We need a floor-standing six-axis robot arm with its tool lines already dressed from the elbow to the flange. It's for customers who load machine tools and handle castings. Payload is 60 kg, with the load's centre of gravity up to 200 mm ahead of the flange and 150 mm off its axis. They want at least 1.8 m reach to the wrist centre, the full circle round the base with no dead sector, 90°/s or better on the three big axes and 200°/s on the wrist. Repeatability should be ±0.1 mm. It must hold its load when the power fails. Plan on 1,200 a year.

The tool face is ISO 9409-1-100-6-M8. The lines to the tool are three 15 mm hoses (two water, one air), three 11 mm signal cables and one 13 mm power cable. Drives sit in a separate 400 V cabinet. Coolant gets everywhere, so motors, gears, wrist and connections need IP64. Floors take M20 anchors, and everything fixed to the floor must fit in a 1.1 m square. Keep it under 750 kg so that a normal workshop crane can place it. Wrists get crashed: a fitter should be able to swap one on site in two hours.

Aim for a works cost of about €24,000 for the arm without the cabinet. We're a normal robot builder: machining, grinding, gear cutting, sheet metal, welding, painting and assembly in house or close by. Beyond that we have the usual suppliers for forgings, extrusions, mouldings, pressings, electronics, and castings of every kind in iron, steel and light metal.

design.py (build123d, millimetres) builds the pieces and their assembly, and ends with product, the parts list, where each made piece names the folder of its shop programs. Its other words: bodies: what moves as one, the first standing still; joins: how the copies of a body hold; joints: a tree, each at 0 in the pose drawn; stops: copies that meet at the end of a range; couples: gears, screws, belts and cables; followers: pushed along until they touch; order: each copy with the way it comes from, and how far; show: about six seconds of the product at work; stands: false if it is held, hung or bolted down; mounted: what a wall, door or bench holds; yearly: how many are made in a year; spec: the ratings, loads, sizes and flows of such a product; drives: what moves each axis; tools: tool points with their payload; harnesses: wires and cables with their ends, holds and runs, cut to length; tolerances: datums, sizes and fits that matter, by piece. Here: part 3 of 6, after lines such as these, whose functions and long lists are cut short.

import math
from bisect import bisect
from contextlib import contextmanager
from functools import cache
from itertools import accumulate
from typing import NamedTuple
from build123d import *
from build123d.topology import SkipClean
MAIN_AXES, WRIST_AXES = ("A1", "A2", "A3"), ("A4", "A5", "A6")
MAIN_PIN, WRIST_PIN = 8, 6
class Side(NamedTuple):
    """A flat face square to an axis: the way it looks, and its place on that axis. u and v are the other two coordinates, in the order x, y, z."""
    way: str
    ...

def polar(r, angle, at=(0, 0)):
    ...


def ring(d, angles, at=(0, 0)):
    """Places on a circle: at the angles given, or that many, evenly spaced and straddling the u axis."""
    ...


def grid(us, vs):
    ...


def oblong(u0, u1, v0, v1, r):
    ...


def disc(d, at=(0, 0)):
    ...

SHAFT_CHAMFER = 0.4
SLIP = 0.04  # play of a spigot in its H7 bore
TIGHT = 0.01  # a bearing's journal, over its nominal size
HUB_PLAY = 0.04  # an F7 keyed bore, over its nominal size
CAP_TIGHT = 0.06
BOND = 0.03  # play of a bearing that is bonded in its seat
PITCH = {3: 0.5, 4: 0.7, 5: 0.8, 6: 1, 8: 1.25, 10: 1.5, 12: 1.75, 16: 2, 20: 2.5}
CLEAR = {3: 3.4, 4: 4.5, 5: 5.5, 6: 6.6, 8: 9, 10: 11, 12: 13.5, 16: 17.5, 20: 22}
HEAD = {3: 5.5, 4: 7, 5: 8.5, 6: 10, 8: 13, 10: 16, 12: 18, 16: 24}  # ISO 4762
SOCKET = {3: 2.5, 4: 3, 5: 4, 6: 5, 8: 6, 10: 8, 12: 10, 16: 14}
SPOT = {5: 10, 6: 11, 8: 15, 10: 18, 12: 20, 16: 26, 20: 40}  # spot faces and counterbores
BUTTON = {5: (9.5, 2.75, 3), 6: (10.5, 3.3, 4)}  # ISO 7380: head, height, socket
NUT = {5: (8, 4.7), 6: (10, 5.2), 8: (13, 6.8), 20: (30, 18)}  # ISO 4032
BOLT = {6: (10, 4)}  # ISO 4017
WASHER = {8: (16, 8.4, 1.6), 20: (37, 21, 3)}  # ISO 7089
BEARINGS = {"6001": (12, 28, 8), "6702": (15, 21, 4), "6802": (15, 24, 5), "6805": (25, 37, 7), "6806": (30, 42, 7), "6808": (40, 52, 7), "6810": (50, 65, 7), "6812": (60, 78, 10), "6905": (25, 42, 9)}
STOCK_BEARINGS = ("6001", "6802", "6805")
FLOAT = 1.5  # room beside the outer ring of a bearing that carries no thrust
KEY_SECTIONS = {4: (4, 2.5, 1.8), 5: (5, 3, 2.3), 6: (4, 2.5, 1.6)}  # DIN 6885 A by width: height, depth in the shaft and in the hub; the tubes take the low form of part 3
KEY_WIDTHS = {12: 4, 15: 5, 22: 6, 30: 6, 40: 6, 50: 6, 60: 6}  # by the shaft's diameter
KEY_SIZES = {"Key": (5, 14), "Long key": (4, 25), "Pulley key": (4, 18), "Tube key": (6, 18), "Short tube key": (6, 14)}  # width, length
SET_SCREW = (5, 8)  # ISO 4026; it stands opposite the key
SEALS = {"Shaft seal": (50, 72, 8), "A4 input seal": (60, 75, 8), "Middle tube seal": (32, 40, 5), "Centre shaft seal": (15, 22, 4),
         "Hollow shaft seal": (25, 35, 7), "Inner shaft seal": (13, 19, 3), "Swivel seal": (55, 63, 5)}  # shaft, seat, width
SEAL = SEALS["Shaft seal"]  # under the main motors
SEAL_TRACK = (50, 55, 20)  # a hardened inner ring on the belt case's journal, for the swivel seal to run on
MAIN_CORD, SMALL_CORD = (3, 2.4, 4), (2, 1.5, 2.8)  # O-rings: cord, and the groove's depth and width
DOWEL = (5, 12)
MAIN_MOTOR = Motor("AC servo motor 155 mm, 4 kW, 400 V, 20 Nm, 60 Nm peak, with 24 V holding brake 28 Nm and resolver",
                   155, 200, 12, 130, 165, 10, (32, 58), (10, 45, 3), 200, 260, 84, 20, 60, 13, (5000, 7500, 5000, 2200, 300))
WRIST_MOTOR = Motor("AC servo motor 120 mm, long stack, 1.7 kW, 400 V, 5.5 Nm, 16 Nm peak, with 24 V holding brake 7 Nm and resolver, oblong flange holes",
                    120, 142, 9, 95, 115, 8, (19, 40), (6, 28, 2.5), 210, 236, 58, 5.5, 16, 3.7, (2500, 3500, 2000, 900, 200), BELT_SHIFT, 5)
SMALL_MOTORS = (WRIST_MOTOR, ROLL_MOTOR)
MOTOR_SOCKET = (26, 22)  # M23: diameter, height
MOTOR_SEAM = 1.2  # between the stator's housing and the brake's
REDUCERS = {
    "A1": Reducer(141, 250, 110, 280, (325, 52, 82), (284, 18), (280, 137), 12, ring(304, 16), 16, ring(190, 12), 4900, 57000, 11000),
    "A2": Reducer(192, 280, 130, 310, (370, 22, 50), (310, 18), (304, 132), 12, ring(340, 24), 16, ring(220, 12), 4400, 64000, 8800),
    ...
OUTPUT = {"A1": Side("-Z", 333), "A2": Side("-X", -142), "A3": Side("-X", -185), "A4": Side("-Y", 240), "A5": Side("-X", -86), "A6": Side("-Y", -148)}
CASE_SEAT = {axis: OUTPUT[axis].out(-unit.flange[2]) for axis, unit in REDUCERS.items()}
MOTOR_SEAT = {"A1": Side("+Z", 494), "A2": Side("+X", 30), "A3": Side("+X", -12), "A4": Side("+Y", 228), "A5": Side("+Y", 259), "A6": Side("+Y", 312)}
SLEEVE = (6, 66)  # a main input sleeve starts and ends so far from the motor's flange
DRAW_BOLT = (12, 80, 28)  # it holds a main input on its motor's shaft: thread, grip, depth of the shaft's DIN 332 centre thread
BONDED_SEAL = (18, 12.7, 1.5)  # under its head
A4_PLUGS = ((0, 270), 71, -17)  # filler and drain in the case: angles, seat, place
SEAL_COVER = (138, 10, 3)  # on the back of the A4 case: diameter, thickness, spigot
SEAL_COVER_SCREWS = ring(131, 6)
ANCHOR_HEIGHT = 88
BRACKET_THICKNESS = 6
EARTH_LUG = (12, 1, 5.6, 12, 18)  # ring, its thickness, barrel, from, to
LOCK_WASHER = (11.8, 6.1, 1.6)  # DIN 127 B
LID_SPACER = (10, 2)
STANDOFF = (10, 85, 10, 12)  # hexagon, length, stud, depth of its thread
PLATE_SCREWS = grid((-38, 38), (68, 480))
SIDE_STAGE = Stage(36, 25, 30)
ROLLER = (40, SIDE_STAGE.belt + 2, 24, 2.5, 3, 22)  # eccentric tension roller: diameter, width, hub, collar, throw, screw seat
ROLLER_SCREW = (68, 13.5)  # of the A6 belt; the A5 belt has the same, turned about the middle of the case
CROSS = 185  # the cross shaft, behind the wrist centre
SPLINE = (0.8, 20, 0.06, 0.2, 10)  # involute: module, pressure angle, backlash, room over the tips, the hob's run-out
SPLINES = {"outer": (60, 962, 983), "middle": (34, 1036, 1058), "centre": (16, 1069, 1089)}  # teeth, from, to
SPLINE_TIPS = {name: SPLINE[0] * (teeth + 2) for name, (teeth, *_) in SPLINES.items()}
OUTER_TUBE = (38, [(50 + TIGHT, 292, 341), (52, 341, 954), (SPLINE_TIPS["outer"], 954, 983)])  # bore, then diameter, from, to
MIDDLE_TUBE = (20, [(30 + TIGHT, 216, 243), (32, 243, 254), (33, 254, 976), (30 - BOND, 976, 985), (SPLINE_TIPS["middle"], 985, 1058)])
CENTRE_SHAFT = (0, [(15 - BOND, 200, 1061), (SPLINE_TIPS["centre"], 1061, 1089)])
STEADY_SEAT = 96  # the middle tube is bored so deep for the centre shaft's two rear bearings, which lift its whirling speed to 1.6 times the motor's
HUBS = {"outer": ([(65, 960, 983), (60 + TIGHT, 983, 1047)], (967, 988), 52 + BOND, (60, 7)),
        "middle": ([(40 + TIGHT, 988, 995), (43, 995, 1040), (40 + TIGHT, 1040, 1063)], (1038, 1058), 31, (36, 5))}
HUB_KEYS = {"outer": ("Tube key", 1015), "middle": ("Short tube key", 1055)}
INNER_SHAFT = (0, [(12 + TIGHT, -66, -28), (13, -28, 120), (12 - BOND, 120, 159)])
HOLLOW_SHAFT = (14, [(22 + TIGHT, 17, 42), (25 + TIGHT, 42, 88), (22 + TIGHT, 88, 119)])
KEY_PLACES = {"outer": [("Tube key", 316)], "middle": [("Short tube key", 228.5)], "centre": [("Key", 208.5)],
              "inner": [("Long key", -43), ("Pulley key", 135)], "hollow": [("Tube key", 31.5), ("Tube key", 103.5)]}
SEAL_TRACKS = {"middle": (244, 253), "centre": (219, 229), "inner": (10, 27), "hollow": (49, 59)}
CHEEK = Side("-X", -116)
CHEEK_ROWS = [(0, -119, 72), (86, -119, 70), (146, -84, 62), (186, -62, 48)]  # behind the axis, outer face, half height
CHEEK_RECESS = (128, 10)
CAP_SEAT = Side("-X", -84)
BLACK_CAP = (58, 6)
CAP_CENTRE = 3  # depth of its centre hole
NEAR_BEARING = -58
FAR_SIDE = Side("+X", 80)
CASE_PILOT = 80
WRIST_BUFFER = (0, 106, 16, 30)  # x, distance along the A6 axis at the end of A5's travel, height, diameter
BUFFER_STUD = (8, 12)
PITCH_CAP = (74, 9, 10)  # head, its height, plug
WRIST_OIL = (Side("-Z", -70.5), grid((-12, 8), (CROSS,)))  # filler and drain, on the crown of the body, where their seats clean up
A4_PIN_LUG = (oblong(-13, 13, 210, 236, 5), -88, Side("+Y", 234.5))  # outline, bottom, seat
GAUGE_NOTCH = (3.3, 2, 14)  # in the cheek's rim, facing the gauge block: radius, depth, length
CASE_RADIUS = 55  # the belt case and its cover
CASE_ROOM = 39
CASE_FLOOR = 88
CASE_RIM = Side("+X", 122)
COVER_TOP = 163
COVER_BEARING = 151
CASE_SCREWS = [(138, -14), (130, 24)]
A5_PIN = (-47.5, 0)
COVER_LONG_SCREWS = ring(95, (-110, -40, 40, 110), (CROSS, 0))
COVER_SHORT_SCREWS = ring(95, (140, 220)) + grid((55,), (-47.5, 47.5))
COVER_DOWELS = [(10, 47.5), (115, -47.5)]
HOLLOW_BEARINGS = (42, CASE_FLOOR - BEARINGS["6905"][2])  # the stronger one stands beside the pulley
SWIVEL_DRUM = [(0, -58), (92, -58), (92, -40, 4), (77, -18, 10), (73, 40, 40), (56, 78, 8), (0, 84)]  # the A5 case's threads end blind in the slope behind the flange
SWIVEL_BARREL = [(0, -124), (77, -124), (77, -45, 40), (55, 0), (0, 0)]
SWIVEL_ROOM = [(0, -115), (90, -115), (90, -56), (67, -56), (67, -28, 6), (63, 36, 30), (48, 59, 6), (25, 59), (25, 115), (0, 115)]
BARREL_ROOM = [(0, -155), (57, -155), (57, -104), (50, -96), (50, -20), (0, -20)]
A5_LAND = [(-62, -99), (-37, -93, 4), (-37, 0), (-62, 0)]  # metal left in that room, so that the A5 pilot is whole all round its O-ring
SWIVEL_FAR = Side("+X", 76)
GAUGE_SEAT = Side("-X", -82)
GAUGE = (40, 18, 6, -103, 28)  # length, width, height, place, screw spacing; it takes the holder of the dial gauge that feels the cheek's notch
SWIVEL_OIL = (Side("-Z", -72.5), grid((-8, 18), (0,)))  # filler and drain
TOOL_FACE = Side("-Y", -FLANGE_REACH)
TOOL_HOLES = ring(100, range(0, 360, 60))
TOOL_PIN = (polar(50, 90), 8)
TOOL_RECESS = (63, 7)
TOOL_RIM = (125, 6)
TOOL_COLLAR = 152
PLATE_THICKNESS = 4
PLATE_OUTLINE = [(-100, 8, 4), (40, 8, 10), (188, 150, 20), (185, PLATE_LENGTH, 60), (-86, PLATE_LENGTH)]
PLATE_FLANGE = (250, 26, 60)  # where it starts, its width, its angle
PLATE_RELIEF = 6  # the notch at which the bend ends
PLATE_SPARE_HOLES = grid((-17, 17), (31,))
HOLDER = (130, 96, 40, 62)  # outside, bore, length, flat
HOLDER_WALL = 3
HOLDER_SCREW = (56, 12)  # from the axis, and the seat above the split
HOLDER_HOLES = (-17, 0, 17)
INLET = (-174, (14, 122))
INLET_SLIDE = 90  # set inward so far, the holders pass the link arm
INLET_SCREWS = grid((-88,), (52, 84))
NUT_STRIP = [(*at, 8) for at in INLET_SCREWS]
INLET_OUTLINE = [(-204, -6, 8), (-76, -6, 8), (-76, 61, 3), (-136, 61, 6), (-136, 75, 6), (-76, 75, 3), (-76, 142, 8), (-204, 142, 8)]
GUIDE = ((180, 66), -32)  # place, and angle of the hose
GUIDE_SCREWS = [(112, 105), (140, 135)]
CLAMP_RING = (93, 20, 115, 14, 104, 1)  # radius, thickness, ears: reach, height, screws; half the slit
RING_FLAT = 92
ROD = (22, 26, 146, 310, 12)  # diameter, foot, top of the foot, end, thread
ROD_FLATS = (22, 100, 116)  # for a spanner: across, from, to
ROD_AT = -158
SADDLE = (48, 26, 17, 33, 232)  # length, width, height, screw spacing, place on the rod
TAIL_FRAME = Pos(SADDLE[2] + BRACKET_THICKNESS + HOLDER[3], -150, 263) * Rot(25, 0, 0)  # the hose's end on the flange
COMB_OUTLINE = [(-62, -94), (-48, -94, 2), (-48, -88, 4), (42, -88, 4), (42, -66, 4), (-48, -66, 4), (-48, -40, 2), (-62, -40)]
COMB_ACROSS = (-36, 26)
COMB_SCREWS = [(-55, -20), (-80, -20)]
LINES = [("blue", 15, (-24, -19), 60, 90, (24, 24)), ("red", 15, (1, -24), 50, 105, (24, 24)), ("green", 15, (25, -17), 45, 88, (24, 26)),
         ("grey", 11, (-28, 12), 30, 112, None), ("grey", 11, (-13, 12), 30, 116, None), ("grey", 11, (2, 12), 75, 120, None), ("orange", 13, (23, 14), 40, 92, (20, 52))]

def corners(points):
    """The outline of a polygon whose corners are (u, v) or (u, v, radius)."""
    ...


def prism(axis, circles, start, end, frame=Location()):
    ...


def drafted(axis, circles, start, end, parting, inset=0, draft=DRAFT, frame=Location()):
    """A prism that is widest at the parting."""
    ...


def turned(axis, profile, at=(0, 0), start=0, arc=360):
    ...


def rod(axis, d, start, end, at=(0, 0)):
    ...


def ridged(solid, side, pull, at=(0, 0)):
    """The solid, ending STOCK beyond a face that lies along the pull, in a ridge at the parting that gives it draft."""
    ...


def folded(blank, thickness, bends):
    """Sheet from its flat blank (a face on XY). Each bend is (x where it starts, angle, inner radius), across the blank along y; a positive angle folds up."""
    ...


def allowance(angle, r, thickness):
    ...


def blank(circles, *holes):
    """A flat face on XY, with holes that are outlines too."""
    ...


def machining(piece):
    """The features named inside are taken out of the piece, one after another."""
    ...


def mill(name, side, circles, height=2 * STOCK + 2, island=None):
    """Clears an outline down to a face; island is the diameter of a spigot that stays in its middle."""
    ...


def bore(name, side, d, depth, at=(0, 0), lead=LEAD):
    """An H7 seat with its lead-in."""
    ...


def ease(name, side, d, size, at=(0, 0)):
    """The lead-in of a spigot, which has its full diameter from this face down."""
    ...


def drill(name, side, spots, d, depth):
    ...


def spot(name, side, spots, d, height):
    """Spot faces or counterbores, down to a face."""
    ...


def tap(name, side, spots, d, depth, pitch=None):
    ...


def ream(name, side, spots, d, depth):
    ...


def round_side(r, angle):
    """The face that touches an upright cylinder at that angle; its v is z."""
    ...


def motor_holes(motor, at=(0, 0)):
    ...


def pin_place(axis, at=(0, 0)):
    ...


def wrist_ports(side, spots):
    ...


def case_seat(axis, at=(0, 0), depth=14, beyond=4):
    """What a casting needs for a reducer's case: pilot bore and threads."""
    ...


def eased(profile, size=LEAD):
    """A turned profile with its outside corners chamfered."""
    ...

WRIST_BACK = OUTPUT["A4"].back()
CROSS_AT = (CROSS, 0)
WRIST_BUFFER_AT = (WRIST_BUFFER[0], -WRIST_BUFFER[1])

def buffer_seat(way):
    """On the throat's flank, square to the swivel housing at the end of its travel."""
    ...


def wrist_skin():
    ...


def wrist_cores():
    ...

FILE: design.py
def make_wrist_body():
    a4, a5, face = REDUCERS["A4"], REDUCERS["A5"], OUTPUT["A5"].back()
    with BuildPart() as wrist:
        add(wrist_skin())
        add(wrist_cores(), mode=Mode.SUBTRACT)
        with machining(wrist):
            mill("A4 face", WRIST_BACK, disc(190))
            spot("A4 mastering seat", A4_PIN_LUG[2], [pin_place("A4")], SPOT[5], 2)
            ream("A4 mastering hole", A4_PIN_LUG[2], [pin_place("A4")], WRIST_PIN, 25)
            bore("A4 pilot", WRIST_BACK, a4.spigot, 6)
            tap("A4 threads", WRIST_BACK, a4.output_holes, a4.output_screw, 18)
            mill("cheek", CHEEK, oblong(-84, 112, -84, 84, 12), 5)
            r, depth, length = GAUGE_NOTCH
            mill("gauge notch", CHEEK.out(-length), [(depth - CHEEK_ROWS[0][2] - r - out, 0, r) for out in (0, 8)], length)
            bore("screw recess", CHEEK, *CHEEK_RECESS, lead=1)
            drill("A5 screw holes", CHEEK.out(-CHEEK_RECESS[1]), a5.output_holes, CLEAR[8], 22)
            bore("A5 pilot and cap seat", CHEEK.out(-CHEEK_RECESS[1]), a5.spigot, 26)
            mill("cap face", CAP_SEAT, disc(76, CROSS_AT), 4)
            bore("cap recess", CAP_SEAT, BLACK_CAP[0] + 1, BLACK_CAP[1] - 1, CROSS_AT)
            bore("cross shaft bearing seat", CAP_SEAT.out(1 - BLACK_CAP[1]), BEARINGS["6001"][1], NEAR_BEARING - CAP_SEAT.level - BLACK_CAP[1] + 1, CROSS_AT)
            bore("bearing shoulder", Side("-X", NEAR_BEARING), 24, 6, CROSS_AT, 0)
            mill("belt case face", FAR_SIDE, oblong(86, 254, -68, 68, 12))
            bore("belt case pilot", FAR_SIDE, CASE_PILOT, 22, CROSS_AT)
            tap("belt case threads", FAR_SIDE, CASE_SCREWS, 8, 16)
            tap("cover threads", FAR_SIDE, COVER_LONG_SCREWS, 6, 14)
            mill("A5 face", face, disc(132), 4)
            wrist_ports(*WRIST_OIL)
            for way in (1, -1):
                spot("buffer seat", buffer_seat(way), [WRIST_BUFFER_AT], WRIST_BUFFER[3] + 4, WRIST_BUFFER[2])
                tap("buffer thread", buffer_seat(way), [WRIST_BUFFER_AT], BUFFER_STUD[0], BUFFER_STUD[1] + 3)
    return wrist.part


def seal_cover_profile():
    d, thickness, spigot = SEAL_COVER
    track, seat, width = SEALS["A4 input seal"]
    r = REDUCERS["A4"].output / 2 - 1
    return eased([(track / 2 + 2, -spigot), (r, -spigot), (r, 0), (d / 2, 0), (d / 2, thickness), (seat / 2, thickness), (seat / 2, thickness - width), (track / 2 + 2, thickness - width)])


def make_seal_cover():
    with BuildPart() as cover:
        add(turned("Z", seal_cover_profile()))
        with machining(cover):
            drill("screw holes", Side("+Z", SEAL_COVER[1]), SEAL_COVER_SCREWS, CLEAR[4], SEAL_COVER[1] + 1)
    return cover.part


def pitch_cap_profile():
    head, height, plug = PITCH_CAP
    r = (REDUCERS["A5"].spigot + CAP_TIGHT) / 2
    return eased([(0, -plug), (r, -plug), (r, 0), (head / 2, 0), (head / 2, height), (0, height)], 0.8)


def make_pitch_cap():
    with BuildPart() as cap:
        add(turned("Z", pitch_cap_profile()))
    return cap.part


def black_cap_profile():
    r, plug = (BEARINGS["6001"][1] + CAP_TIGHT) / 2, NEAR_BEARING - BEARINGS["6001"][2] - CAP_SEAT.level - BLACK_CAP[1] + 0.8
    return eased([(0, -plug + 4), (11.5, -plug + 4), (11.5, -plug), (r, -plug), (r, 0), (BLACK_CAP[0] / 2, 0), (BLACK_CAP[0] / 2, BLACK_CAP[1]),
                  (CAP_CENTRE * math.tan(math.radians(30)), BLACK_CAP[1]), (0, BLACK_CAP[1] - CAP_CENTRE)])


def make_black_cap():
    with BuildPart() as cap:
        add(turned("Z", black_cap_profile()))
    return cap.part


def case_outline(r):
    return [(0, 0, r), (CROSS, 0, r)]


CASE_FOOT = FAR_SIDE.back()
CASE_BOSS = Side("-X", HOLLOW_BEARINGS[0])
CASE_SPOT = Side("+X", CASE_FLOOR - 1)
JOURNAL_END = SWIVEL_FAR.level - BEARINGS["6810"][2] - SEAL_TRACK[2]
SIDE_PULLEY = {"A6": CASE_FLOOR + 1, "A5": INNER_SHAFT[1][-1][1]}
ROLLER_SEAT = {axis: Side("+X", x + (SIDE_STAGE.width - ROLLER[1]) / 2 - ROLLER[3]) for axis, x in SIDE_PULLEY.items()}
ROLLER_AT = {"A6": ROLLER_SCREW, "A5": (CROSS - ROLLER_SCREW[0], -ROLLER_SCREW[1])}


@cache
def case_skin():
    foot, top = FAR_SIDE.level - 2, CASE_BOSS.level - 2
    with BuildPart() as skin:
        add(drafted("X", case_outline(CASE_RADIUS), foot, CASE_RIM.level + 2, foot))
        add(turned("X", [(0, top), (23.3, top), (23.8, JOURNAL_END), (27.5, JOURNAL_END), (29, foot + 1), (0, foot + 1)]))
        add(turned("X", [(0, top), (25, top), (26, 70, 4), (42, 72), (42.5, foot + 1), (0, foot + 1)], CROSS_AT))
    return skin.part


@cache
def case_cores():
    with BuildPart() as core:
        add(drafted("X", case_outline(CASE_ROOM + 1), CASE_FLOOR + 1.6, CASE_RIM.level + 25, CASE_FLOOR + 1.6))
        fillet(core.faces().sort_by(Axis.X)[0].edges(), 3)
        add(drafted("X", disc(21, ROLLER_AT["A5"]), CASE_FLOOR, ROLLER_SEAT["A5"].level + 1.5, CASE_FLOOR), mode=Mode.SUBTRACT)
        add([drafted("X", disc(30, at), 20, CASE_FLOOR + 3, CASE_FLOOR + 3) for at in ((0, 0), CROSS_AT)])
    return [core.part]


def make_belt_case():
    small, large, support = BEARINGS["6805"], BEARINGS["6905"], BEARINGS["6810"]
    floor, through = Side("+X", CASE_FLOOR), CASE_RIM.level - FAR_SIDE.level + 3
    with BuildPart() as case:
        add(case_skin())
        add(case_cores(), mode=Mode.SUBTRACT)
        with machining(case):
            mill("rim", CASE_RIM, case_outline(CASE_RADIUS + 10), 3)
            for at in ((0, 0), CROSS_AT):
                mill("bearing face", floor, disc(70, at), 2)
                bore("outer bearing seat", floor, large[1], large[2], at)
                bore("bearing shoulders", floor.out(-large[2]), 33, 40, at, 0)
            mill("A6 roller seat", ROLLER_SEAT["A6"], disc(ROLLER[0] + 2 * ROLLER[4] + 2, ROLLER_AT["A6"]), 2)
            drill("A6 roller screw hole", ROLLER_SEAT["A6"], [ROLLER_AT["A6"]], CLEAR[8], 11)
            spot("A5 roller seat", ROLLER_SEAT["A5"], [ROLLER_AT["A5"]], ROLLER[2], 3)
            tap("A5 roller thread", ROLLER_SEAT["A5"], [ROLLER_AT["A5"]], 8, 21)
            ream("mastering hole", CASE_RIM, [A5_PIN], WRIST_PIN, through)
            spot("screw seats", CASE_SPOT, CASE_SCREWS, SPOT[8], 3)
            drill("screw holes", CASE_SPOT, CASE_SCREWS, CLEAR[8], 10)
            drill("long screw holes", CASE_RIM, COVER_LONG_SCREWS, CLEAR[6], through)
            tap("cover threads", CASE_RIM, COVER_SHORT_SCREWS, 6, 15)
            ream("dowel holes", CASE_RIM, COVER_DOWELS, DOWEL[0], DOWEL[1] / 2)
            mill("mounting face", CASE_FOOT, oblong(35, 137, -80, 80, 12), 3)
            mill("pilot", CASE_FOOT, disc(170, CROSS_AT), 10, island=CASE_PILOT - SLIP)
            mill("bearing shoulder", CASE_FOOT, disc(170), 4, island=support[0] + 4)
            mill("support bearing journal", Side("-X", SWIVEL_FAR.level), disc(100), SWIVEL_FAR.level - JOURNAL_END + 1, island=support[0] + TIGHT)
            ease("journal lead-in", Side("-X", JOURNAL_END + 0.8), support[0] + TIGHT, 1)
            ease("pilot lead-in", CASE_FOOT.out(7), CASE_PILOT - SLIP, 2.5, CROSS_AT)
            for at in ((0, 0), CROSS_AT):
                mill("boss", CASE_BOSS, disc(60, at), 3)
                bore("inner bearing seat", CASE_BOSS, small[1], small[2], at)
                bore("seal seat", CASE_BOSS.out(-small[2]), SEALS["Hollow shaft seal"][1], SEALS["Hollow shaft seal"][2] + 1, at, 0)
    return case.part


COVER_SPOT = CASE_RIM.out(16)


@cache
def cover_skin():
    foot = CASE_RIM.level - 2
    with BuildPart() as skin:
        add(drafted("X", case_outline(CASE_RADIUS - 1), foot, COVER_SPOT.level + 1, foot))
        fillet(skin.faces().sort_by(Axis.X)[-1].edges(), 2)
        add(drafted("X", case_outline(CASE_ROOM + 3), foot + 5, COVER_TOP - 5, foot + 5))
        fillet(skin.faces().sort_by(Axis.X)[-1].edges(), 5)
        add([turned("X", [(0, COVER_TOP - 7), (25, COVER_TOP - 7), (20, COVER_TOP + 1, 3), (0, COVER_TOP + 1)], at) for at in ((0, 0), CROSS_AT)])
    return skin.part


@cache
def cover_cores():
    foot = CASE_RIM.level - 2
    with BuildPart() as core:
        add(drafted("X", case_outline(CASE_ROOM - 2), foot - 22, COVER_BEARING + 1.5, foot))
        fillet(core.faces().sort_by(Axis.X)[-1].edges(), 2)
    return [core.part]


def make_belt_cover():
    foot, bearing = CASE_RIM.back(), BEARINGS["6001"]
    with BuildPart() as cover:
        add(cover_skin())
        add(cover_cores(), mode=Mode.SUBTRACT)
        with machining(cover):
            mill("rim", foot, case_outline(CASE_RADIUS + 10), 3)
            for at in ((0, 0), CROSS_AT):
                bore("bearing seat", Side("-X", COVER_BEARING + 1.5), bearing[1], bearing[2] - 1.5, at, 0.8)
                bore("relief", Side("-X", COVER_BEARING + bearing[2]), 23, 1, at, 0)
            mill("roller relief", Side("-X", COVER_BEARING + 0.5), disc(ROLLER[0] + 2 * ROLLER[4] + 3, ROLLER_AT["A5"]), COVER_BEARING + 1.5 - CASE_RIM.level)
            drill("screw and mastering holes", foot, COVER_LONG_SCREWS + COVER_SHORT_SCREWS + [A5_PIN], CLEAR[6], 19)
            ream("dowel holes", foot, COVER_DOWELS, DOWEL[0], DOWEL[1] / 2 + 1)
            spot("screw seats", COVER_SPOT, COVER_LONG_SCREWS + COVER_SHORT_SCREWS, SPOT[6], COVER_TOP - COVER_SPOT.level - 3)
    return cover.part


@cache
def swivel_skin():
    length, width, height, at, spacing = GAUGE
    with BuildPart() as skin:
        add(ridged(turned("X", SWIVEL_DRUM), SWIVEL_FAR.out(-1), "Z"))
        add(ridged(turned("Y", SWIVEL_BARREL), CASE_SEAT["A6"], "Z"))
        add(drafted("Z", oblong(GAUGE_SEAT.level - 2.5, -50, -120, -80, 3), -29, 29, 0))
    return skin.part


@cache
def swivel_cores():
    with BuildPart() as core:
        add(ridged(ridged(turned("X", SWIVEL_ROOM), Side("-X", -105), "Z"), Side("+X", 100), "Z"))
        add(ridged(turned("Y", BARREL_ROOM), Side("-Y", -145), "Z") - prism("Z", corners(A5_LAND), -60, 60))
    return [core.part]


GAUGE_SCREWS = grid((GAUGE[3],), (-GAUGE[4] / 2, GAUGE[4] / 2))


def make_swivel_housing():
    a5, bearing, seal = REDUCERS["A5"], BEARINGS["6810"], SEALS["Swivel seal"]
    with BuildPart() as swivel:
        add(swivel_skin())
        add(swivel_cores(), mode=Mode.SUBTRACT)
        with machining(swivel):
            mill("A5 face", CASE_SEAT["A5"], disc(a5.flange[0] + 2), 34)
            case_seat("A5", depth=16, beyond=14)
            mill("gauge pad", GAUGE_SEAT, oblong(-132, -82, -41, 41, 12), 4)
            tap("gauge threads", GAUGE_SEAT, GAUGE_SCREWS, 4, 9)
            mill("far face", SWIVEL_FAR, disc(150))
            bore("support bearing seat", SWIVEL_FAR, bearing[1], bearing[2] + FLOAT)
            bore("seal seat", SWIVEL_FAR.out(-bearing[2] - FLOAT), *seal[1:])
            bore("seal shoulder", SWIVEL_FAR.out(-bearing[2] - FLOAT - seal[2]), seal[0] + 4, 6, lead=0)
            ream("A5 mastering hole", SWIVEL_FAR, [A5_PIN], WRIST_PIN, 6)
            mill("A6 face", CASE_SEAT["A6"], disc(190))
            case_seat("A6", depth=16)
            ream("A6 mastering hole", CASE_SEAT["A6"], [pin_place("A6")], WRIST_PIN, 8)
            wrist_ports(*SWIVEL_OIL)
    return swivel.part


GAUGE_OUTLINE = oblong(-GAUGE[1] / 2, GAUGE[1] / 2, -GAUGE[0] / 2, GAUGE[0] / 2, 2)


def make_gauge_block():
    length, width, height, at, spacing = GAUGE
    top = Side("+Z", height)
    with BuildPart() as block:
        add(prism("Z", GAUGE_OUTLINE, 0, height))
        with machining(block):
            drill("screw holes", top, grid((0,), (-spacing / 2, spacing / 2)), CLEAR[4], height + 1)
            tap("gauge thread", top, [(0, 0)], 10, height + 3)
    return block.part


def tool_flange_profile():
    back, face = OUTPUT["A6"].level, TOOL_FACE.level
    recess, step = REDUCERS["A6"].spigot / 2, face + TOOL_RIM[1]
    return eased([(0, face + TOOL_RECESS[1]), (TOOL_RECESS[0] / 2, face + TOOL_RECESS[1]), (TOOL_RECESS[0] / 2, face), ((TOOL_RIM[0] - SLIP) / 2, face), ((TOOL_RIM[0] - SLIP) / 2, step),
                  (TOOL_COLLAR / 2, step), (TOOL_COLLAR / 2, back), (recess, back), (recess, back - 5), (0, back - 5)])


TOOL_SPOT = TOOL_FACE.out(-8)


def make_tool_flange():
    holes = REDUCERS["A6"].output_holes
    with BuildPart() as flange:
        add(turned("Y", tool_flange_profile()))
        with machining(flange):
            spot("counterbores", TOOL_SPOT, holes, SPOT[6], 9)
            drill("screw holes", TOOL_SPOT, holes, CLEAR[6], 15)
            tap("tool threads", TOOL_FACE, TOOL_HOLES, 8, 14)
            ream("pin hole", TOOL_FACE, [TOOL_PIN[0]], TOOL_PIN[1], 10)
            ream("mastering hole", TOOL_FACE.out(-TOOL_RIM[1]), [pin_place("A6")], WRIST_PIN, 18)
    return flange.part


# ================================================================ shafts, each along its own z with its keyways toward x
def shaft_profile(shaft, seats=((), ())):
    """Stepped shaft or tube; seats are the counterbores (diameter, depth) at its two ends, the widest first."""
    inner, steps = shaft
    mouths = []
    for bores, z, way in zip(seats, (steps[0][1], steps[-1][2]), (1, -1)):
        depths = [0, *[depth for d, depth in bores]]
        mouths.append([(d / 2, z + way * h) for (d, depth), before in zip(bores, depths) for h in (before, depth)] + [(inner / 2, z + way * depths[-1])])
    return eased([(d / 2, z) for d, *ends in steps for z in ends] + mouths[1] + mouths[0][::-1], SHAFT_CHAMFER)


CENTRE_SEAL_SEAT = (SEALS["Centre shaft seal"][1], BEARINGS["6802"][2] + SEALS["Centre shaft seal"][2] + 1)
SHAFTS = {"outer": (OUTER_TUBE, [[], [BEARINGS["6806"][1:]]]), "middle": (MIDDLE_TUBE, [[(BEARINGS["6802"][1] + BOND, BEARINGS["6802"][2]), CENTRE_SEAL_SEAT], [(BEARINGS["6702"][1], STEADY_SEAT)]]),
          "centre": (CENTRE_SHAFT, [[], []]), "inner": (INNER_SHAFT, [[], []]), "hollow": (HOLLOW_SHAFT, [[SEALS["Inner shaft seal"][1:]], []])}


def spline_root(name):
    return SPLINE[0] * (SPLINES[name][0] - 2.5)


def spline_bore(name):
    """Over the tips of the hub's teeth."""
    return SPLINE[0] * (SPLINES[name][0] - 2) + SPLINE[3]


def spline_outline(name, hub=False):
    """The corners of a shaft's section, or of the hole in its hub. A tooth stands on x."""
    (module, angle, backlash, room, _), teeth = SPLINE, SPLINES[name][0]
    pitch, angle = module * teeth / 2, math.radians(angle)
    involute = lambda a: math.tan(a) - a
    half = lambda r: (math.pi * module / 2 - backlash * (not hub)) / (2 * pitch) + involute(angle) - involute(math.acos(min(1, pitch * math.cos(angle) / r)))
    flank = [spline_bore(name) / 2 - 0.05 if hub else spline_root(name) / 2, pitch - module / 2, pitch + module / 4, pitch + module + room]
    return [polar(r, k * 360 / teeth + way * math.degrees(half(r))) for k in range(teeth) for way in (-1, 1) for r in flank[::-way]]


def spline_solid(name, start, end, hub=False):
    return Solid.extrude(Face(Wire.make_polygon([(x, y, start) for x, y in spline_outline(name, hub)])), (0, 0, end - start))


def spline_relief(name):
    """Diameter and ends of the groove that the hob runs out in."""
    return spline_root(name) - 0.2, SPLINES[name][1] - SPLINE[4], SPLINES[name][1]


def turned_shaft(name, stock=0):
    """A shaft as it is turned, with the lead-in of its spline; stock is left for grinding on the step that carries its seal."""
    (inner, steps), seats = SHAFTS[name]
    under_seal = lambda start, end: name in SEAL_TRACKS and start < sum(SEAL_TRACKS[name]) / 2 < end
    profile = shaft_profile((inner, [(d + 2 * stock * under_seal(start, end), start, end) for d, start, end in steps]), seats)
    if name not in SPLINES:
        return profile
    r, end = SPLINE_TIPS[name] / 2, SPLINES[name][2]
    k = next(k for k, (u, z) in enumerate(profile) if abs(u - r) < 1e-6 and z > end - 1)
    return profile[:k] + [(r, end - 3), (r - 1.8, end)] + profile[k + 2:]


def key_floor(d):
    return d / 2 - KEY_SECTIONS[KEY_WIDTHS[d]][1]


def journal(name, z):
    return next(round(d) for d, start, end in SHAFTS[name][0][1] if start < z < end)


def keyway(key, z):
    width, length = KEY_SIZES[key]
    return [(0, z + way * (length - width) / 2, width / 2) for way in (-1, 1)]


def shaft(name):
    with BuildPart() as piece:
        add(turned("Z", turned_shaft(name)))
        if name in SPLINES:
            d, start, end = spline_relief(name)
            add(tube(2 * d, d, start, end), mode=Mode.SUBTRACT)
            add(rod("Z", 2 * d, end, SPLINES[name][2]) - spline_solid(name, end, SPLINES[name][2]), mode=Mode.SUBTRACT)
        with machining(piece):
            for key, z in KEY_PLACES[name]:
                mill("keyway", Side("+X", key_floor(journal(name, z))), keyway(key, z), 3.5)
    return piece.part


def make_outer_tube():
    return shaft("outer")


def make_middle_tube():
    return shaft("middle")


def make_centre_shaft():
    return shaft("centre")


def make_inner_shaft():
    return shaft("inner")


def make_hollow_shaft():
    return shaft("hollow")


def hub_profile(name):
    """As it is turned; a cone leads from the funnel into the spline."""
    steps, (first, last), wide, (mouth, funnel) = HUBS[name]
    start, end, r = steps[0][1], steps[-1][2], spline_bore(name) / 2
    rear = [(wide / 2, end), (wide / 2, last), (r, last)] if last < end else [(r, end)]
    front = [(r, first)] if start + funnel == first else [(r, first), (wide / 2, first - 3), (wide / 2, start + funnel)]
    return eased([(d / 2, z) for d, *ends in steps for z in ends] + rear + front + [(mouth / 2, start)], SHAFT_CHAMFER)


def hub_key_place(name):
    """The key, the floor of its keyway, and its place."""
    key, z = HUB_KEYS[name]
    return key, key_floor(round(HUBS[name][0][-1][0])), z


def hub(name):
    steps, (key, floor, z) = HUBS[name][0], hub_key_place(name)
    with BuildPart() as piece:
        add(turned("Z", hub_profile(name)))
        add(spline_solid(name, steps[0][1], steps[-1][2], hub=True), mode=Mode.SUBTRACT)
        with machining(piece):
            mill("keyway", Side("+X", floor), keyway(key, z), 3.5)
    return piece.part


def make_outer_hub():
    return hub("outer")


def make_middle_hub():
    return hub("middle")


# ================================================================ dress pack
def plate_flat():
    """Blank and bend. The blank's x is the plate's -x, and its y runs forward."""
    start, width, angle = PLATE_FLANGE
    edge, end = PLATE_OUTLINE[-1]
    beyond_bend = edge - allowance(angle, PLATE_THICKNESS, PLATE_THICKNESS) - width
    points = PLATE_OUTLINE[:-1] + [(beyond_bend, end, width - 4), (beyond_bend, start, 10), (edge + PLATE_RELIEF, start, 2),
                                   (edge + PLATE_RELIEF, start - PLATE_RELIEF, 2), (PLATE_OUTLINE[0][0], start - PLATE_RELIEF, 10)]
    holes = [disc(CLEAR[6], (-x, -y)) for x, y in PLATE_SCREWS + PLATE_SPARE_HOLES + INLET_SCREWS + GUIDE_SCREWS]
    return blank(corners([(-x, -y, *r) for x, y, *r in points]), *holes), [(-edge + 0.5, -angle, PLATE_THICKNESS)]


def make_loop_plate():
    face, bends = plate_flat()
    front = blank(oblong(-500, 500, PLATE_RELIEF / 2 - PLATE_FLANGE[0], 500, 0))
    with BuildPart() as sheet:
        add(folded(face - front, PLATE_THICKNESS, bends) + folded(face & front, PLATE_THICKNESS, []))
    return sheet.part


def holder_screws(at, angle=0):
    return ring(2 * HOLDER_HOLES[-1], (angle, angle + 180), at)


INLET_HOLDERS = [(INLET[0], y) for y in INLET[1]]


def inlet_blank():
    return blank(corners(INLET_OUTLINE), *[[(x, y, 3.1), (x - INLET_SLIDE, y, 3.1)] for x, y in INLET_SCREWS])


def guide_blank():
    return blank([(*GUIDE_SCREWS[0], 16), *[(*at, 22) for at in holder_screws(*GUIDE)[::-1]], (*GUIDE_SCREWS[1], 16)])


def tail_spot(along, across):
    """A place on the rod plate, from the hose's end."""
    return tuple((TAIL_FRAME * Pos(0, along, across)).position)[1:]


SADDLE_SCREWS = grid((ROD_AT - SADDLE[3] / 2, ROD_AT + SADDLE[3] / 2), (SADDLE[4],))
TAIL_HOLDER_SCREWS = [tail_spot(0, x) for x in HOLDER_HOLES[::2]]
ROD_COMB_SCREWS = [tail_spot(*at) for at in COMB_SCREWS]


def rod_plate_blank():
    return blank([(*tail_spot(-86, -24), 13), (*SADDLE_SCREWS[1], 13), (*tail_spot(8, 20), 12), (*tail_spot(-86, 0), 13)], *[disc(CLEAR[6], at) for at in ROD_COMB_SCREWS])


def bracket(face, *threads):
    with BuildPart() as sheet:
        extrude(face, amount=BRACKET_THICKNESS, dir=(0, 0, 1))
        with machining(sheet):
            for d, spots in threads:
                tap(f"M{d} threads", Side("+Z", BRACKET_THICKNESS), spots, d, BRACKET_THICKNESS + 2 * PITCH[d])
    return sheet.part


def make_inlet_slide():
    return bracket(inlet_blank(), (5, [at for centre in INLET_HOLDERS for at in holder_screws(centre)]))


def make_nut_strip():
    return bracket(blank(NUT_STRIP), (6, INLET_SCREWS))


def make_guide_bracket():
    return bracket(guide_blank(), (5, holder_screws(*GUIDE)), (6, GUIDE_SCREWS))


def make_rod_plate():
    return bracket(rod_plate_blank(), (5, TAIL_HOLDER_SCREWS), (6, SADDLE_SCREWS))


def holder_outline(wall=0):
    """Half a holder across the hose; z is up from the split."""
    r, flat = HOLDER[0] / 2, HOLDER[3]
    foot = -2 * bool(wall)
    points = [(r - wall, foot), *[(*polar(r + 0.6 - wall, a), 40) for a in (15, 35, 53)], (26 - wall / 3, flat - wall, 4)]
    return corners(points + [(-u, *rest) for u, *rest in points[::-1]])


def holder_block(wall=0):
    half, lean = HOLDER[2] / 2 - wall, math.tan(math.radians(3))  # the mould's halves shut on these sides
    return prism("Y", holder_outline(wall), -30, 30) & prism("X", corners([(way * (half - lean * z), z) for way, z in ((-1, -3), (1, -3), (1, 70), (-1, 70))]), -80, 80)


def holder_bore():
    r = HOLDER[1] / 2
    return prism("Y", [(0, -0.6, r), (0, -20, r + 0.6)], -30, 30)


def holder_wells(wall=0):
    """Six-sided, so that each takes a screw's head or keeps a nut from turning."""
    (x, seat), across = HOLDER_SCREW, NUT[6][0] + 0.3
    hexagon = lambda at: corners([(*p, 0.5) for p in ring(across / math.cos(math.radians(30)), 6, at)])
    return [drafted("Z", hexagon((way * x, 0)), seat - wall, 70, seat - wall, inset=-wall, draft=-0.8) for way in (-1, 1)]


def holder_pins():
    r = CLEAR[6] / 2
    return [turned("Z", [(0, -5), (r - 0.1, -5), (r + 0.25, 15), (0, 15)], (way * HOLDER_SCREW[0], 0)) for way in (-1, 1)] + [rod("Z", CLEAR[5], 50, 70, (x, 0)) for x in HOLDER_HOLES]


def holder_room():
    with BuildPart() as room:
        add(holder_block(HOLDER_WALL))
        add(holder_wells(2.5), mode=Mode.SUBTRACT)
        add([turned("Z", [(0, -5), (7.4, -5), (7.7, HOLDER_SCREW[1]), (0, HOLDER_SCREW[1])], (way * HOLDER_SCREW[0], 0)) for way in (-1, 1)], mode=Mode.SUBTRACT)
    return room.part


def make_holder_half():
    with BuildPart() as half:
        add(holder_block())
        add([holder_bore(), holder_room(), *holder_wells(), *holder_pins()], mode=Mode.SUBTRACT)
    return half.part


def ring_outline():
    """As cut from plate, with stock in the bore."""
    r, thickness, reach, height, screws, slit = CLAMP_RING
    bore_r, root = TOOL_COLLAR / 2 - 1, math.sqrt((r + 6) ** 2 - (height + 6) ** 2)
    inner = math.sqrt(bore_r ** 2 - slit ** 2)
    return [(inner, slit, 0), (reach, slit, 0), (reach - 3, height - 3, 3), (root, height + 6, -6), (0, 0, r), (-root, height + 6, -6), (3 - reach, height - 3, 3), (-reach, slit, 0), (-inner, slit, 0), (0, 0, -bore_r)]


def make_clamp_ring():
    """Half of it, in the flange's x and z."""
    r, thickness, reach, height, screws, slit = CLAMP_RING
    with BuildPart() as half:
        add(prism("Y", ring_outline(), -thickness / 2, thickness / 2))
        with machining(half):
            mill("bore", Side("+Y", -thickness / 2 - 0.5), disc(TOOL_COLLAR), thickness + 1)
            mill("rod seat", Side("+Z", RING_FLAT), oblong(-32, 32, -22, 22, 11), 3)
            tap("rod thread", Side("+Z", RING_FLAT), [(0, 0)], ROD[4], 21)
            drill("screw hole", Side("+Z", height), [(screws, 0)], CLEAR[6], height)
            tap("clamp thread", Side("+Z", height), [(-screws, 0)], 6, height + 2)
    return half.part


ROD_THREAD = 15


def rod_profile():
    d, foot, top, end, thread = ROD
    tip = RING_FLAT - ROD_THREAD
    return eased([(0, tip), (thread / 2, tip), (thread / 2, RING_FLAT - 3), (thread / 2 - 1.2, RING_FLAT - 3), (thread / 2 - 1.2, RING_FLAT), (foot / 2, RING_FLAT), (foot / 2, top), (d / 2, top), (d / 2, end), (0, end)], 1)


def make_hose_rod():
    with BuildPart() as piece:
        add(turned("Z", rod_profile()))
        with machining(piece):
            for way, sign in (("+X", 1), ("-X", -1)):
                mill("spanner flat", Side(way, sign * ROD_FLATS[0] / 2), oblong(-18, 18, *ROD_FLATS[1:], 6), 3)
    return piece.part


def saddle_outline():
    length, width, height = SADDLE[:3]
    edge = math.sqrt((ROD[0] / 2) ** 2 - 1)
    return [(1, edge, 0), (0, 0, -ROD[0] / 2), (1, -edge, 0), (1, -length / 2, 0), (height - 2, 2 - length / 2, 2), (height - 2, length / 2 - 2, 2), (1, length / 2, 0)]


def make_rod_saddle():
    length, width, height, spacing, at = SADDLE
    with BuildPart() as saddle:
        add(prism("Z", saddle_outline(), -width / 2, width / 2))
        with machining(saddle):
            drill("screw holes", Side("+X", height), grid((-spacing / 2, spacing / 2), (0,)), CLEAR[6], height)
    return saddle.part


def make_line_comb():
    with BuildPart() as comb:
        add(prism("Z", corners(COMB_OUTLINE), *COMB_ACROSS))
        with machining(comb):
            for colour, d, at, *_ in LINES:
                drill("line hole", Side("-Y", COMB_OUTLINE[2][1]), [at], d, 23)
            tap("mounting threads", Side("-X", COMB_OUTLINE[0][0]), COMB_SCREWS, 6, 16)
    return comb.part


# ================================================================ bought pieces
def socketed(profile, across, depth):
    """A turned head with its hexagon socket."""
    with BuildPart() as piece:
        add(turned("Z", profile))
        with BuildSketch(Plane.XY.offset(max(z for r, z in profile))):
            RegularPolygon(across / 2, 6, major_radius=False)
        extrude(amount=-depth, mode=Mode.SUBTRACT)
    return piece.part


def shank(d, length):
    tip = min(0.6, 0.12 * d)
    return [(0, -length), (d / 2 - tip, -length), (d / 2, tip - length), (d / 2, 0)]

@cache
def make_screw(standard, d, length):
    if standard == "ISO7380":
        head, height, across = BUTTON[d]
        return socketed(shank(d, length) + [(head / 2, 0), (head / 2, 0.15 * height), (0.45 * head, 0.4 * height), (0.22 * head + 0.2, height), (0, height)], across, 0.6 * height)
    if standard == "ISO4017":
        across, height = BOLT[d]
        with BuildPart() as bolt:
            with BuildSketch():
                RegularPolygon(across / 2, 6, major_radius=False)
            extrude(amount=height)
            add(turned("Z", shank(d, length) + [(0, 0)]))
        return bolt.part
    r = HEAD[d] / 2
    return socketed(shank(d, length) + [(r, 0), (r, 0.9 * d), (r - 0.1 * d, d), (0, d)], SOCKET[d], 0.55 * d)


@cache
def make_set_screw():
    d, length = SET_SCREW
    return socketed(shank(d, length) + [(0, 0)], d / 2, 3)


@cache
def make_nut(d):
    across, height = NUT[d]
    with BuildPart() as nut:
        with BuildSketch():
            RegularPolygon(across / 2, 6, major_radius=False)
        extrude(amount=height)
        add(turned("Z", [(d / 2, 0), (across / 2, 0), (across * 0.58, d / 10), (across * 0.58, height - d / 10), (across / 2, height), (d / 2, height)]), mode=Mode.INTERSECT)
    return nut.part


def revolved(profile):
    with BuildPart() as piece:
        add(turned("Z", profile))
    return piece.part


def tube(outer, inner, start, end):
    return revolved([(inner / 2, start), (outer / 2, start), (outer / 2, end), (inner / 2, end)])


@cache
def make_washer(d):
    outer, inner, thickness = WASHER[d]
    return tube(outer, inner, 0, thickness)


@cache
def make_standoff():
    across, length, stud, depth = STANDOFF
    with BuildPart() as standoff:
        with BuildSketch():
            RegularPolygon(across / 2, 6, major_radius=False)
        extrude(amount=length)
        add(turned("Z", shank(6, stud) + [(0, 0)]))
        add(rod("Z", 6, length - depth, length), mode=Mode.SUBTRACT)
    return standoff.part


@cache
def make_lid_spacer():
    return tube(LID_SPACER[0], 6.4, 0, LID_SPACER[1])


@cache
def make_earth_lug():
    """The wire leaves along x."""
    d, thickness, barrel, start, end = EARTH_LUG
    with BuildPart() as lug:
        add([rod("Z", d, 0, thickness), prism("Z", oblong(0, start + 1, -2.4, 2.4, 0), 0, thickness), rod("X", barrel, start, end, (0, barrel / 2))])
        add([rod("Z", 6.4, 0, thickness), rod("X", barrel - 2 * thickness, start + 1.5, end, (0, barrel / 2))], mode=Mode.SUBTRACT)
    return lug.part


@cache
def make_lock_washer():
    outer, inner, thickness = LOCK_WASHER
    with BuildPart() as washer:
        add(tube(outer, inner, 0, thickness))
        add(prism("Z", oblong(-outer, 0, -0.2, 0.2, 0), 0, thickness), mode=Mode.SUBTRACT)
    return washer.part


@cache
def make_anchor_stud():
    return revolved([(0, 0), (10, 0), (10, ANCHOR_HEIGHT - 1.5), (8.5, ANCHOR_HEIGHT), (0, ANCHOR_HEIGHT)])


@cache
def make_dowel(d, length):
    return revolved(eased([(0, 0), (d / 2, 0), (d / 2, length), (0, length)]))


@cache
def make_diamond_pin():
    """The second pin of a pair: its free half is relieved toward the first, which lies along x."""
    d, length = DOWEL
    with BuildPart() as pin:
        add(turned("Z", eased([(0, 0), (d / 2 + TIGHT / 2, 0), (d / 2 + TIGHT / 2, length), (0, length)])))
        with BuildSketch(Plane.XY.offset(length / 2)):
            Circle(d)
            with BuildSketch(mode=Mode.SUBTRACT):
                Circle((d - SLIP) / 2)
                Polygon((0.35 * d, 0), (0, 0.7 * d), (-0.35 * d, 0), (0, -0.7 * d), mode=Mode.INTERSECT)
        extrude(amount=length / 2, mode=Mode.SUBTRACT)
    return pin.part


@cache
def make_oil_plug(size):
    d, pitch, length, collar, height, socket = size
    return socketed(shank(d, length) + [(collar / 2, 0), (collar / 2, height - 0.5), (collar / 2 - 0.5, height), (0, height)], socket, socket + 1)


@cache
def make_shaft_seal(name):
    """Its lip looks toward +z."""
    track, seat, width = SEALS[name]
    shape = [(1, 0), (1, 1), (0.73, 1), (0.73, 0.28), (0.25, 0.28), (0.28, 0.94), (0.17, 0.94), (0, 0.72), (0.16, 0)]
    return revolved([((track + u * (seat - track)) / 2, v * width) for u, v in shape])


@cache
def make_o_ring(inside, cord):
    with BuildPart() as piece:
        Torus((inside + cord) / 2, cord / 2)
    return piece.part


def pilot_groove(axis):
    """Cord, depth and width, and the groove's middle behind the reducer's output face."""
    return (*MAIN_CORD, REDUCERS[axis].flange[2] + 9) if axis in MAIN_AXES else (*SMALL_CORD, REDUCERS[axis].flange[2] + 4.4)


def pilot_ring(axis):
    """Bore and cord."""
    cord, depth, *_ = pilot_groove(axis)
    return REDUCERS[axis].pilot[0] - round(2 * depth), cord


@cache
def make_bearing(size, part):
    """Stock bearings are two plain rings. In the others the row of balls is a band on the inner ring, which runs in the outer ring's groove"""
    inner, outer, width = BEARINGS[size]
    split, band = inner + 0.32 * (outer - inner), inner + 0.6 * (outer - inner)
    if size in STOCK_BEARINGS:
        return tube(split, inner, 0, width) if part == "inner" else tube(outer, split + 0.1, 0, width)
    gap, d = (0, inner) if part == "inner" else (0.05, outer)
    race = [(split, 0), (split, 0.3 * width - gap), (band, 0.3 * width - gap), (band, 0.7 * width + gap), (split, 0.7 * width + gap), (split, width)]
    return revolved([(across / 2 + gap, z) for across, z in race] + [(d / 2, width), (d / 2, 0)])


def make_seal_track():
    """The seal's lip slides on over the long chamfer."""
    inner, outer, width = SEAL_TRACK
    return revolved([(inner / 2, 0), (outer / 2 - 0.8, 0), (outer / 2, 3), (outer / 2, width - 0.5), (outer / 2 - 0.5, width), (inner / 2, width)])


@cache
def make_bonded_seal():
    outer, inner, thickness = BONDED_SEAL
    return tube(outer, inner, 0, thickness)


@cache
def make_key(name):
    width, length = KEY_SIZES[name]
    with BuildPart() as key:
        with BuildSketch():
            SlotOverall(length, width)
        extrude(amount=KEY_SECTIONS[width][0])
        chamfer(key.faces().sort_by(Axis.Z)[0].edges() + key.faces().sort_by(Axis.Z)[-1].edges(), 0.2)
    return key.part


def hub_key(d):
    """Width and depth of the keyway in a bore."""
    return (KEY_WIDTHS[d], KEY_SECTIONS[KEY_WIDTHS[d]][2]) if d in KEY_WIDTHS else motor_key(WRIST_MOTOR if d == WRIST_MOTOR.shaft[0] else MAIN_MOTOR)


def keyed_bore(d, start, end, play=HUB_PLAY, blind=None):
    width, depth = hub_key(d)
    return [rod("Z", d + play, start, end), prism("Z", oblong(0, d / 2 + depth, -width / 2, width / 2, 0), blind or start, end)]


def set_screw_hole(z):
    return rod("X", SET_SCREW[0], -45, 0, (0, z))


def motor_key(motor):
    return motor.key[0], motor.key[2] + 0.3


def motor_sockets(motor):
    """Mouth and way out of the power socket and of the resolver socket, on the motor's +y side."""
    side = motor.square / 2
    if motor not in SMALL_MOTORS:
        return [((0, side + MOTOR_SOCKET[1], z), (0, 1, 0)) for z in (30 - motor.body, -20 - motor.body)]
    return [((x, side + MOTOR_SOCKET[1], 30 - motor.body), (0, 0, 1)) for x in (-18, 18)]


@cache
def make_motor(motor, part):
    """The shaft points to +z from the flange."""
    half, d, gap = motor.square / 2, motor.shaft[0], motor.rotor + 1.2
    room, brake = 0.8 * motor.square, 0.2 * motor.body - motor.body
    if part == "stator":
        return tube(room, gap, brake + 6, -motor.flange - 12)
    if part == "brake":
        return tube(room, d + 1, 6 - motor.body, brake)
    if part == "resolver":
        return tube(0.55 * motor.square, d + 1, 12 - motor.length, min(30 - motor.length, -motor.body - 1))
    with BuildPart() as piece:
        if part == "rotor":
            r, end = (d + TIGHT) / 2, motor.shaft[1]
            add([rod("Z", d, 10 - motor.length, 0), turned("Z", [(0, 0), (r, 0), (r, end - 1), (r - 1, end), (0, end)]), rod("Z", motor.rotor, brake + 8, -motor.flange - 14), rod("Z", d + 8, -motor.flange - 15, -motor.flange - 0.1)])
            width, length, high = motor.key
            add(prism("X", [(0, motor.shaft[1] - 4 - z, width / 2) for z in (width / 2, length - width / 2)], 0, d / 2 + high))
            if motor not in SMALL_MOTORS:
                add(rod("Z", DRAW_BOLT[0], end - DRAW_BOLT[2], end), mode=Mode.SUBTRACT)
        else:
            notch = motor.circle / 2 * math.sqrt(0.5) - HEAD[motor.screw] / 2 - 1 - motor.slide
            quarter = [(half, -notch + 4, 2), (half, notch - 4, 2), (notch, notch - 1, 3), (notch - 1, notch, 3)]
            cross = [(*polar(math.hypot(u, v), math.degrees(math.atan2(v, u)) + a), r) for a in range(0, 360, 90) for u, v, r in quarter[:2] + [(notch, notch, 4)]]
            edge = half - motor.step
            add(prism("Z", oblong(-edge, edge, -edge, edge, 0), -motor.flange, 0) & rod("Z", motor.corner, -motor.flange, 0))
            add(prism("Z", corners(cross), -motor.body, -motor.flange))
            add(prism("Z", corners([(0.9 * u, 0.9 * v, r) for u, v, r in cross]), -motor.length, -motor.body))
            chamfer(piece.faces().sort_by(Axis.Z)[0].edges(), 1.5)
            seam = (brake - MOTOR_SEAM, brake)
            add(rod("Z", 2 * motor.corner, *seam) - prism("Z", [(u, v, r - MOTOR_SEAM / 2) for u, v, r in corners(cross)], *seam), mode=Mode.SUBTRACT)
            add(rod("Z", motor.spigot - SLIP, 0, 3))
            for (x, y, z), out in motor_sockets(motor):
                add(rod("Y", MOTOR_SOCKET[0], half - 10, y, (x, z)) if out[1] else [rod("Y", 22, half - 10, y, (x, z - 22)), rod("Z", MOTOR_SOCKET[0], z - 36, z, (x, y))])
            add([rod("Z", room, 6 - motor.body, -motor.flange), rod("Z", 0.55 * motor.square, 6 - motor.length, -motor.body), rod("Z", d + 0.08, 8 - motor.length, 5)], mode=Mode.SUBTRACT)
            add([prism("Z", [(x + u, y, CLEAR[motor.screw] / 2) for u in sorted({-motor.slide, motor.slide})], -motor.flange, 0) for x, y in motor_holes(motor)], mode=Mode.SUBTRACT)
    return piece.part


def motor_reach(axis):
    """From a main reducer's output face to its motor's flange."""
    return abs(MOTOR_SEAT[axis].level - OUTPUT[axis].level)


def reducer_waist(axis):
    """Where the cycloidal discs lie, behind the output face, and how far the carrier reaches."""
    unit = REDUCERS[axis]
    length = {"A1": 117, "A4": 85, "A5": 50, "A6": 40}.get(axis, unit.body[1])
    return round(0.45 * length), round(0.75 * length), length


def reducer_input(axis):
    """The input's steps: diameter, from, to, behind the output face."""
    if axis in MAIN_AXES:
        return [(30, motor_reach(axis) - MAIN_MOTOR.shaft[1] - DRAW_BOLT[1], motor_reach(axis) - SLEEVE[1]), (SEAL[0], motor_reach(axis) - SLEEVE[1], motor_reach(axis) - SLEEVE[0])]
    return {"A4": [(60, 20, 101)], "A5": [(26, 16, 57)], "A6": [(24, 16, 117), (15 + TIGHT, 117, 133)]}[axis]


A6_KEY = 124.5  # in the A6 input, behind its output face
A4_PORTS = [round_side(A4_PLUGS[1], a).at(0, A4_PLUGS[2]) for a in A4_PLUGS[0]]
TUBE_SEAL = 9  # its back lies so far behind the A4 output face
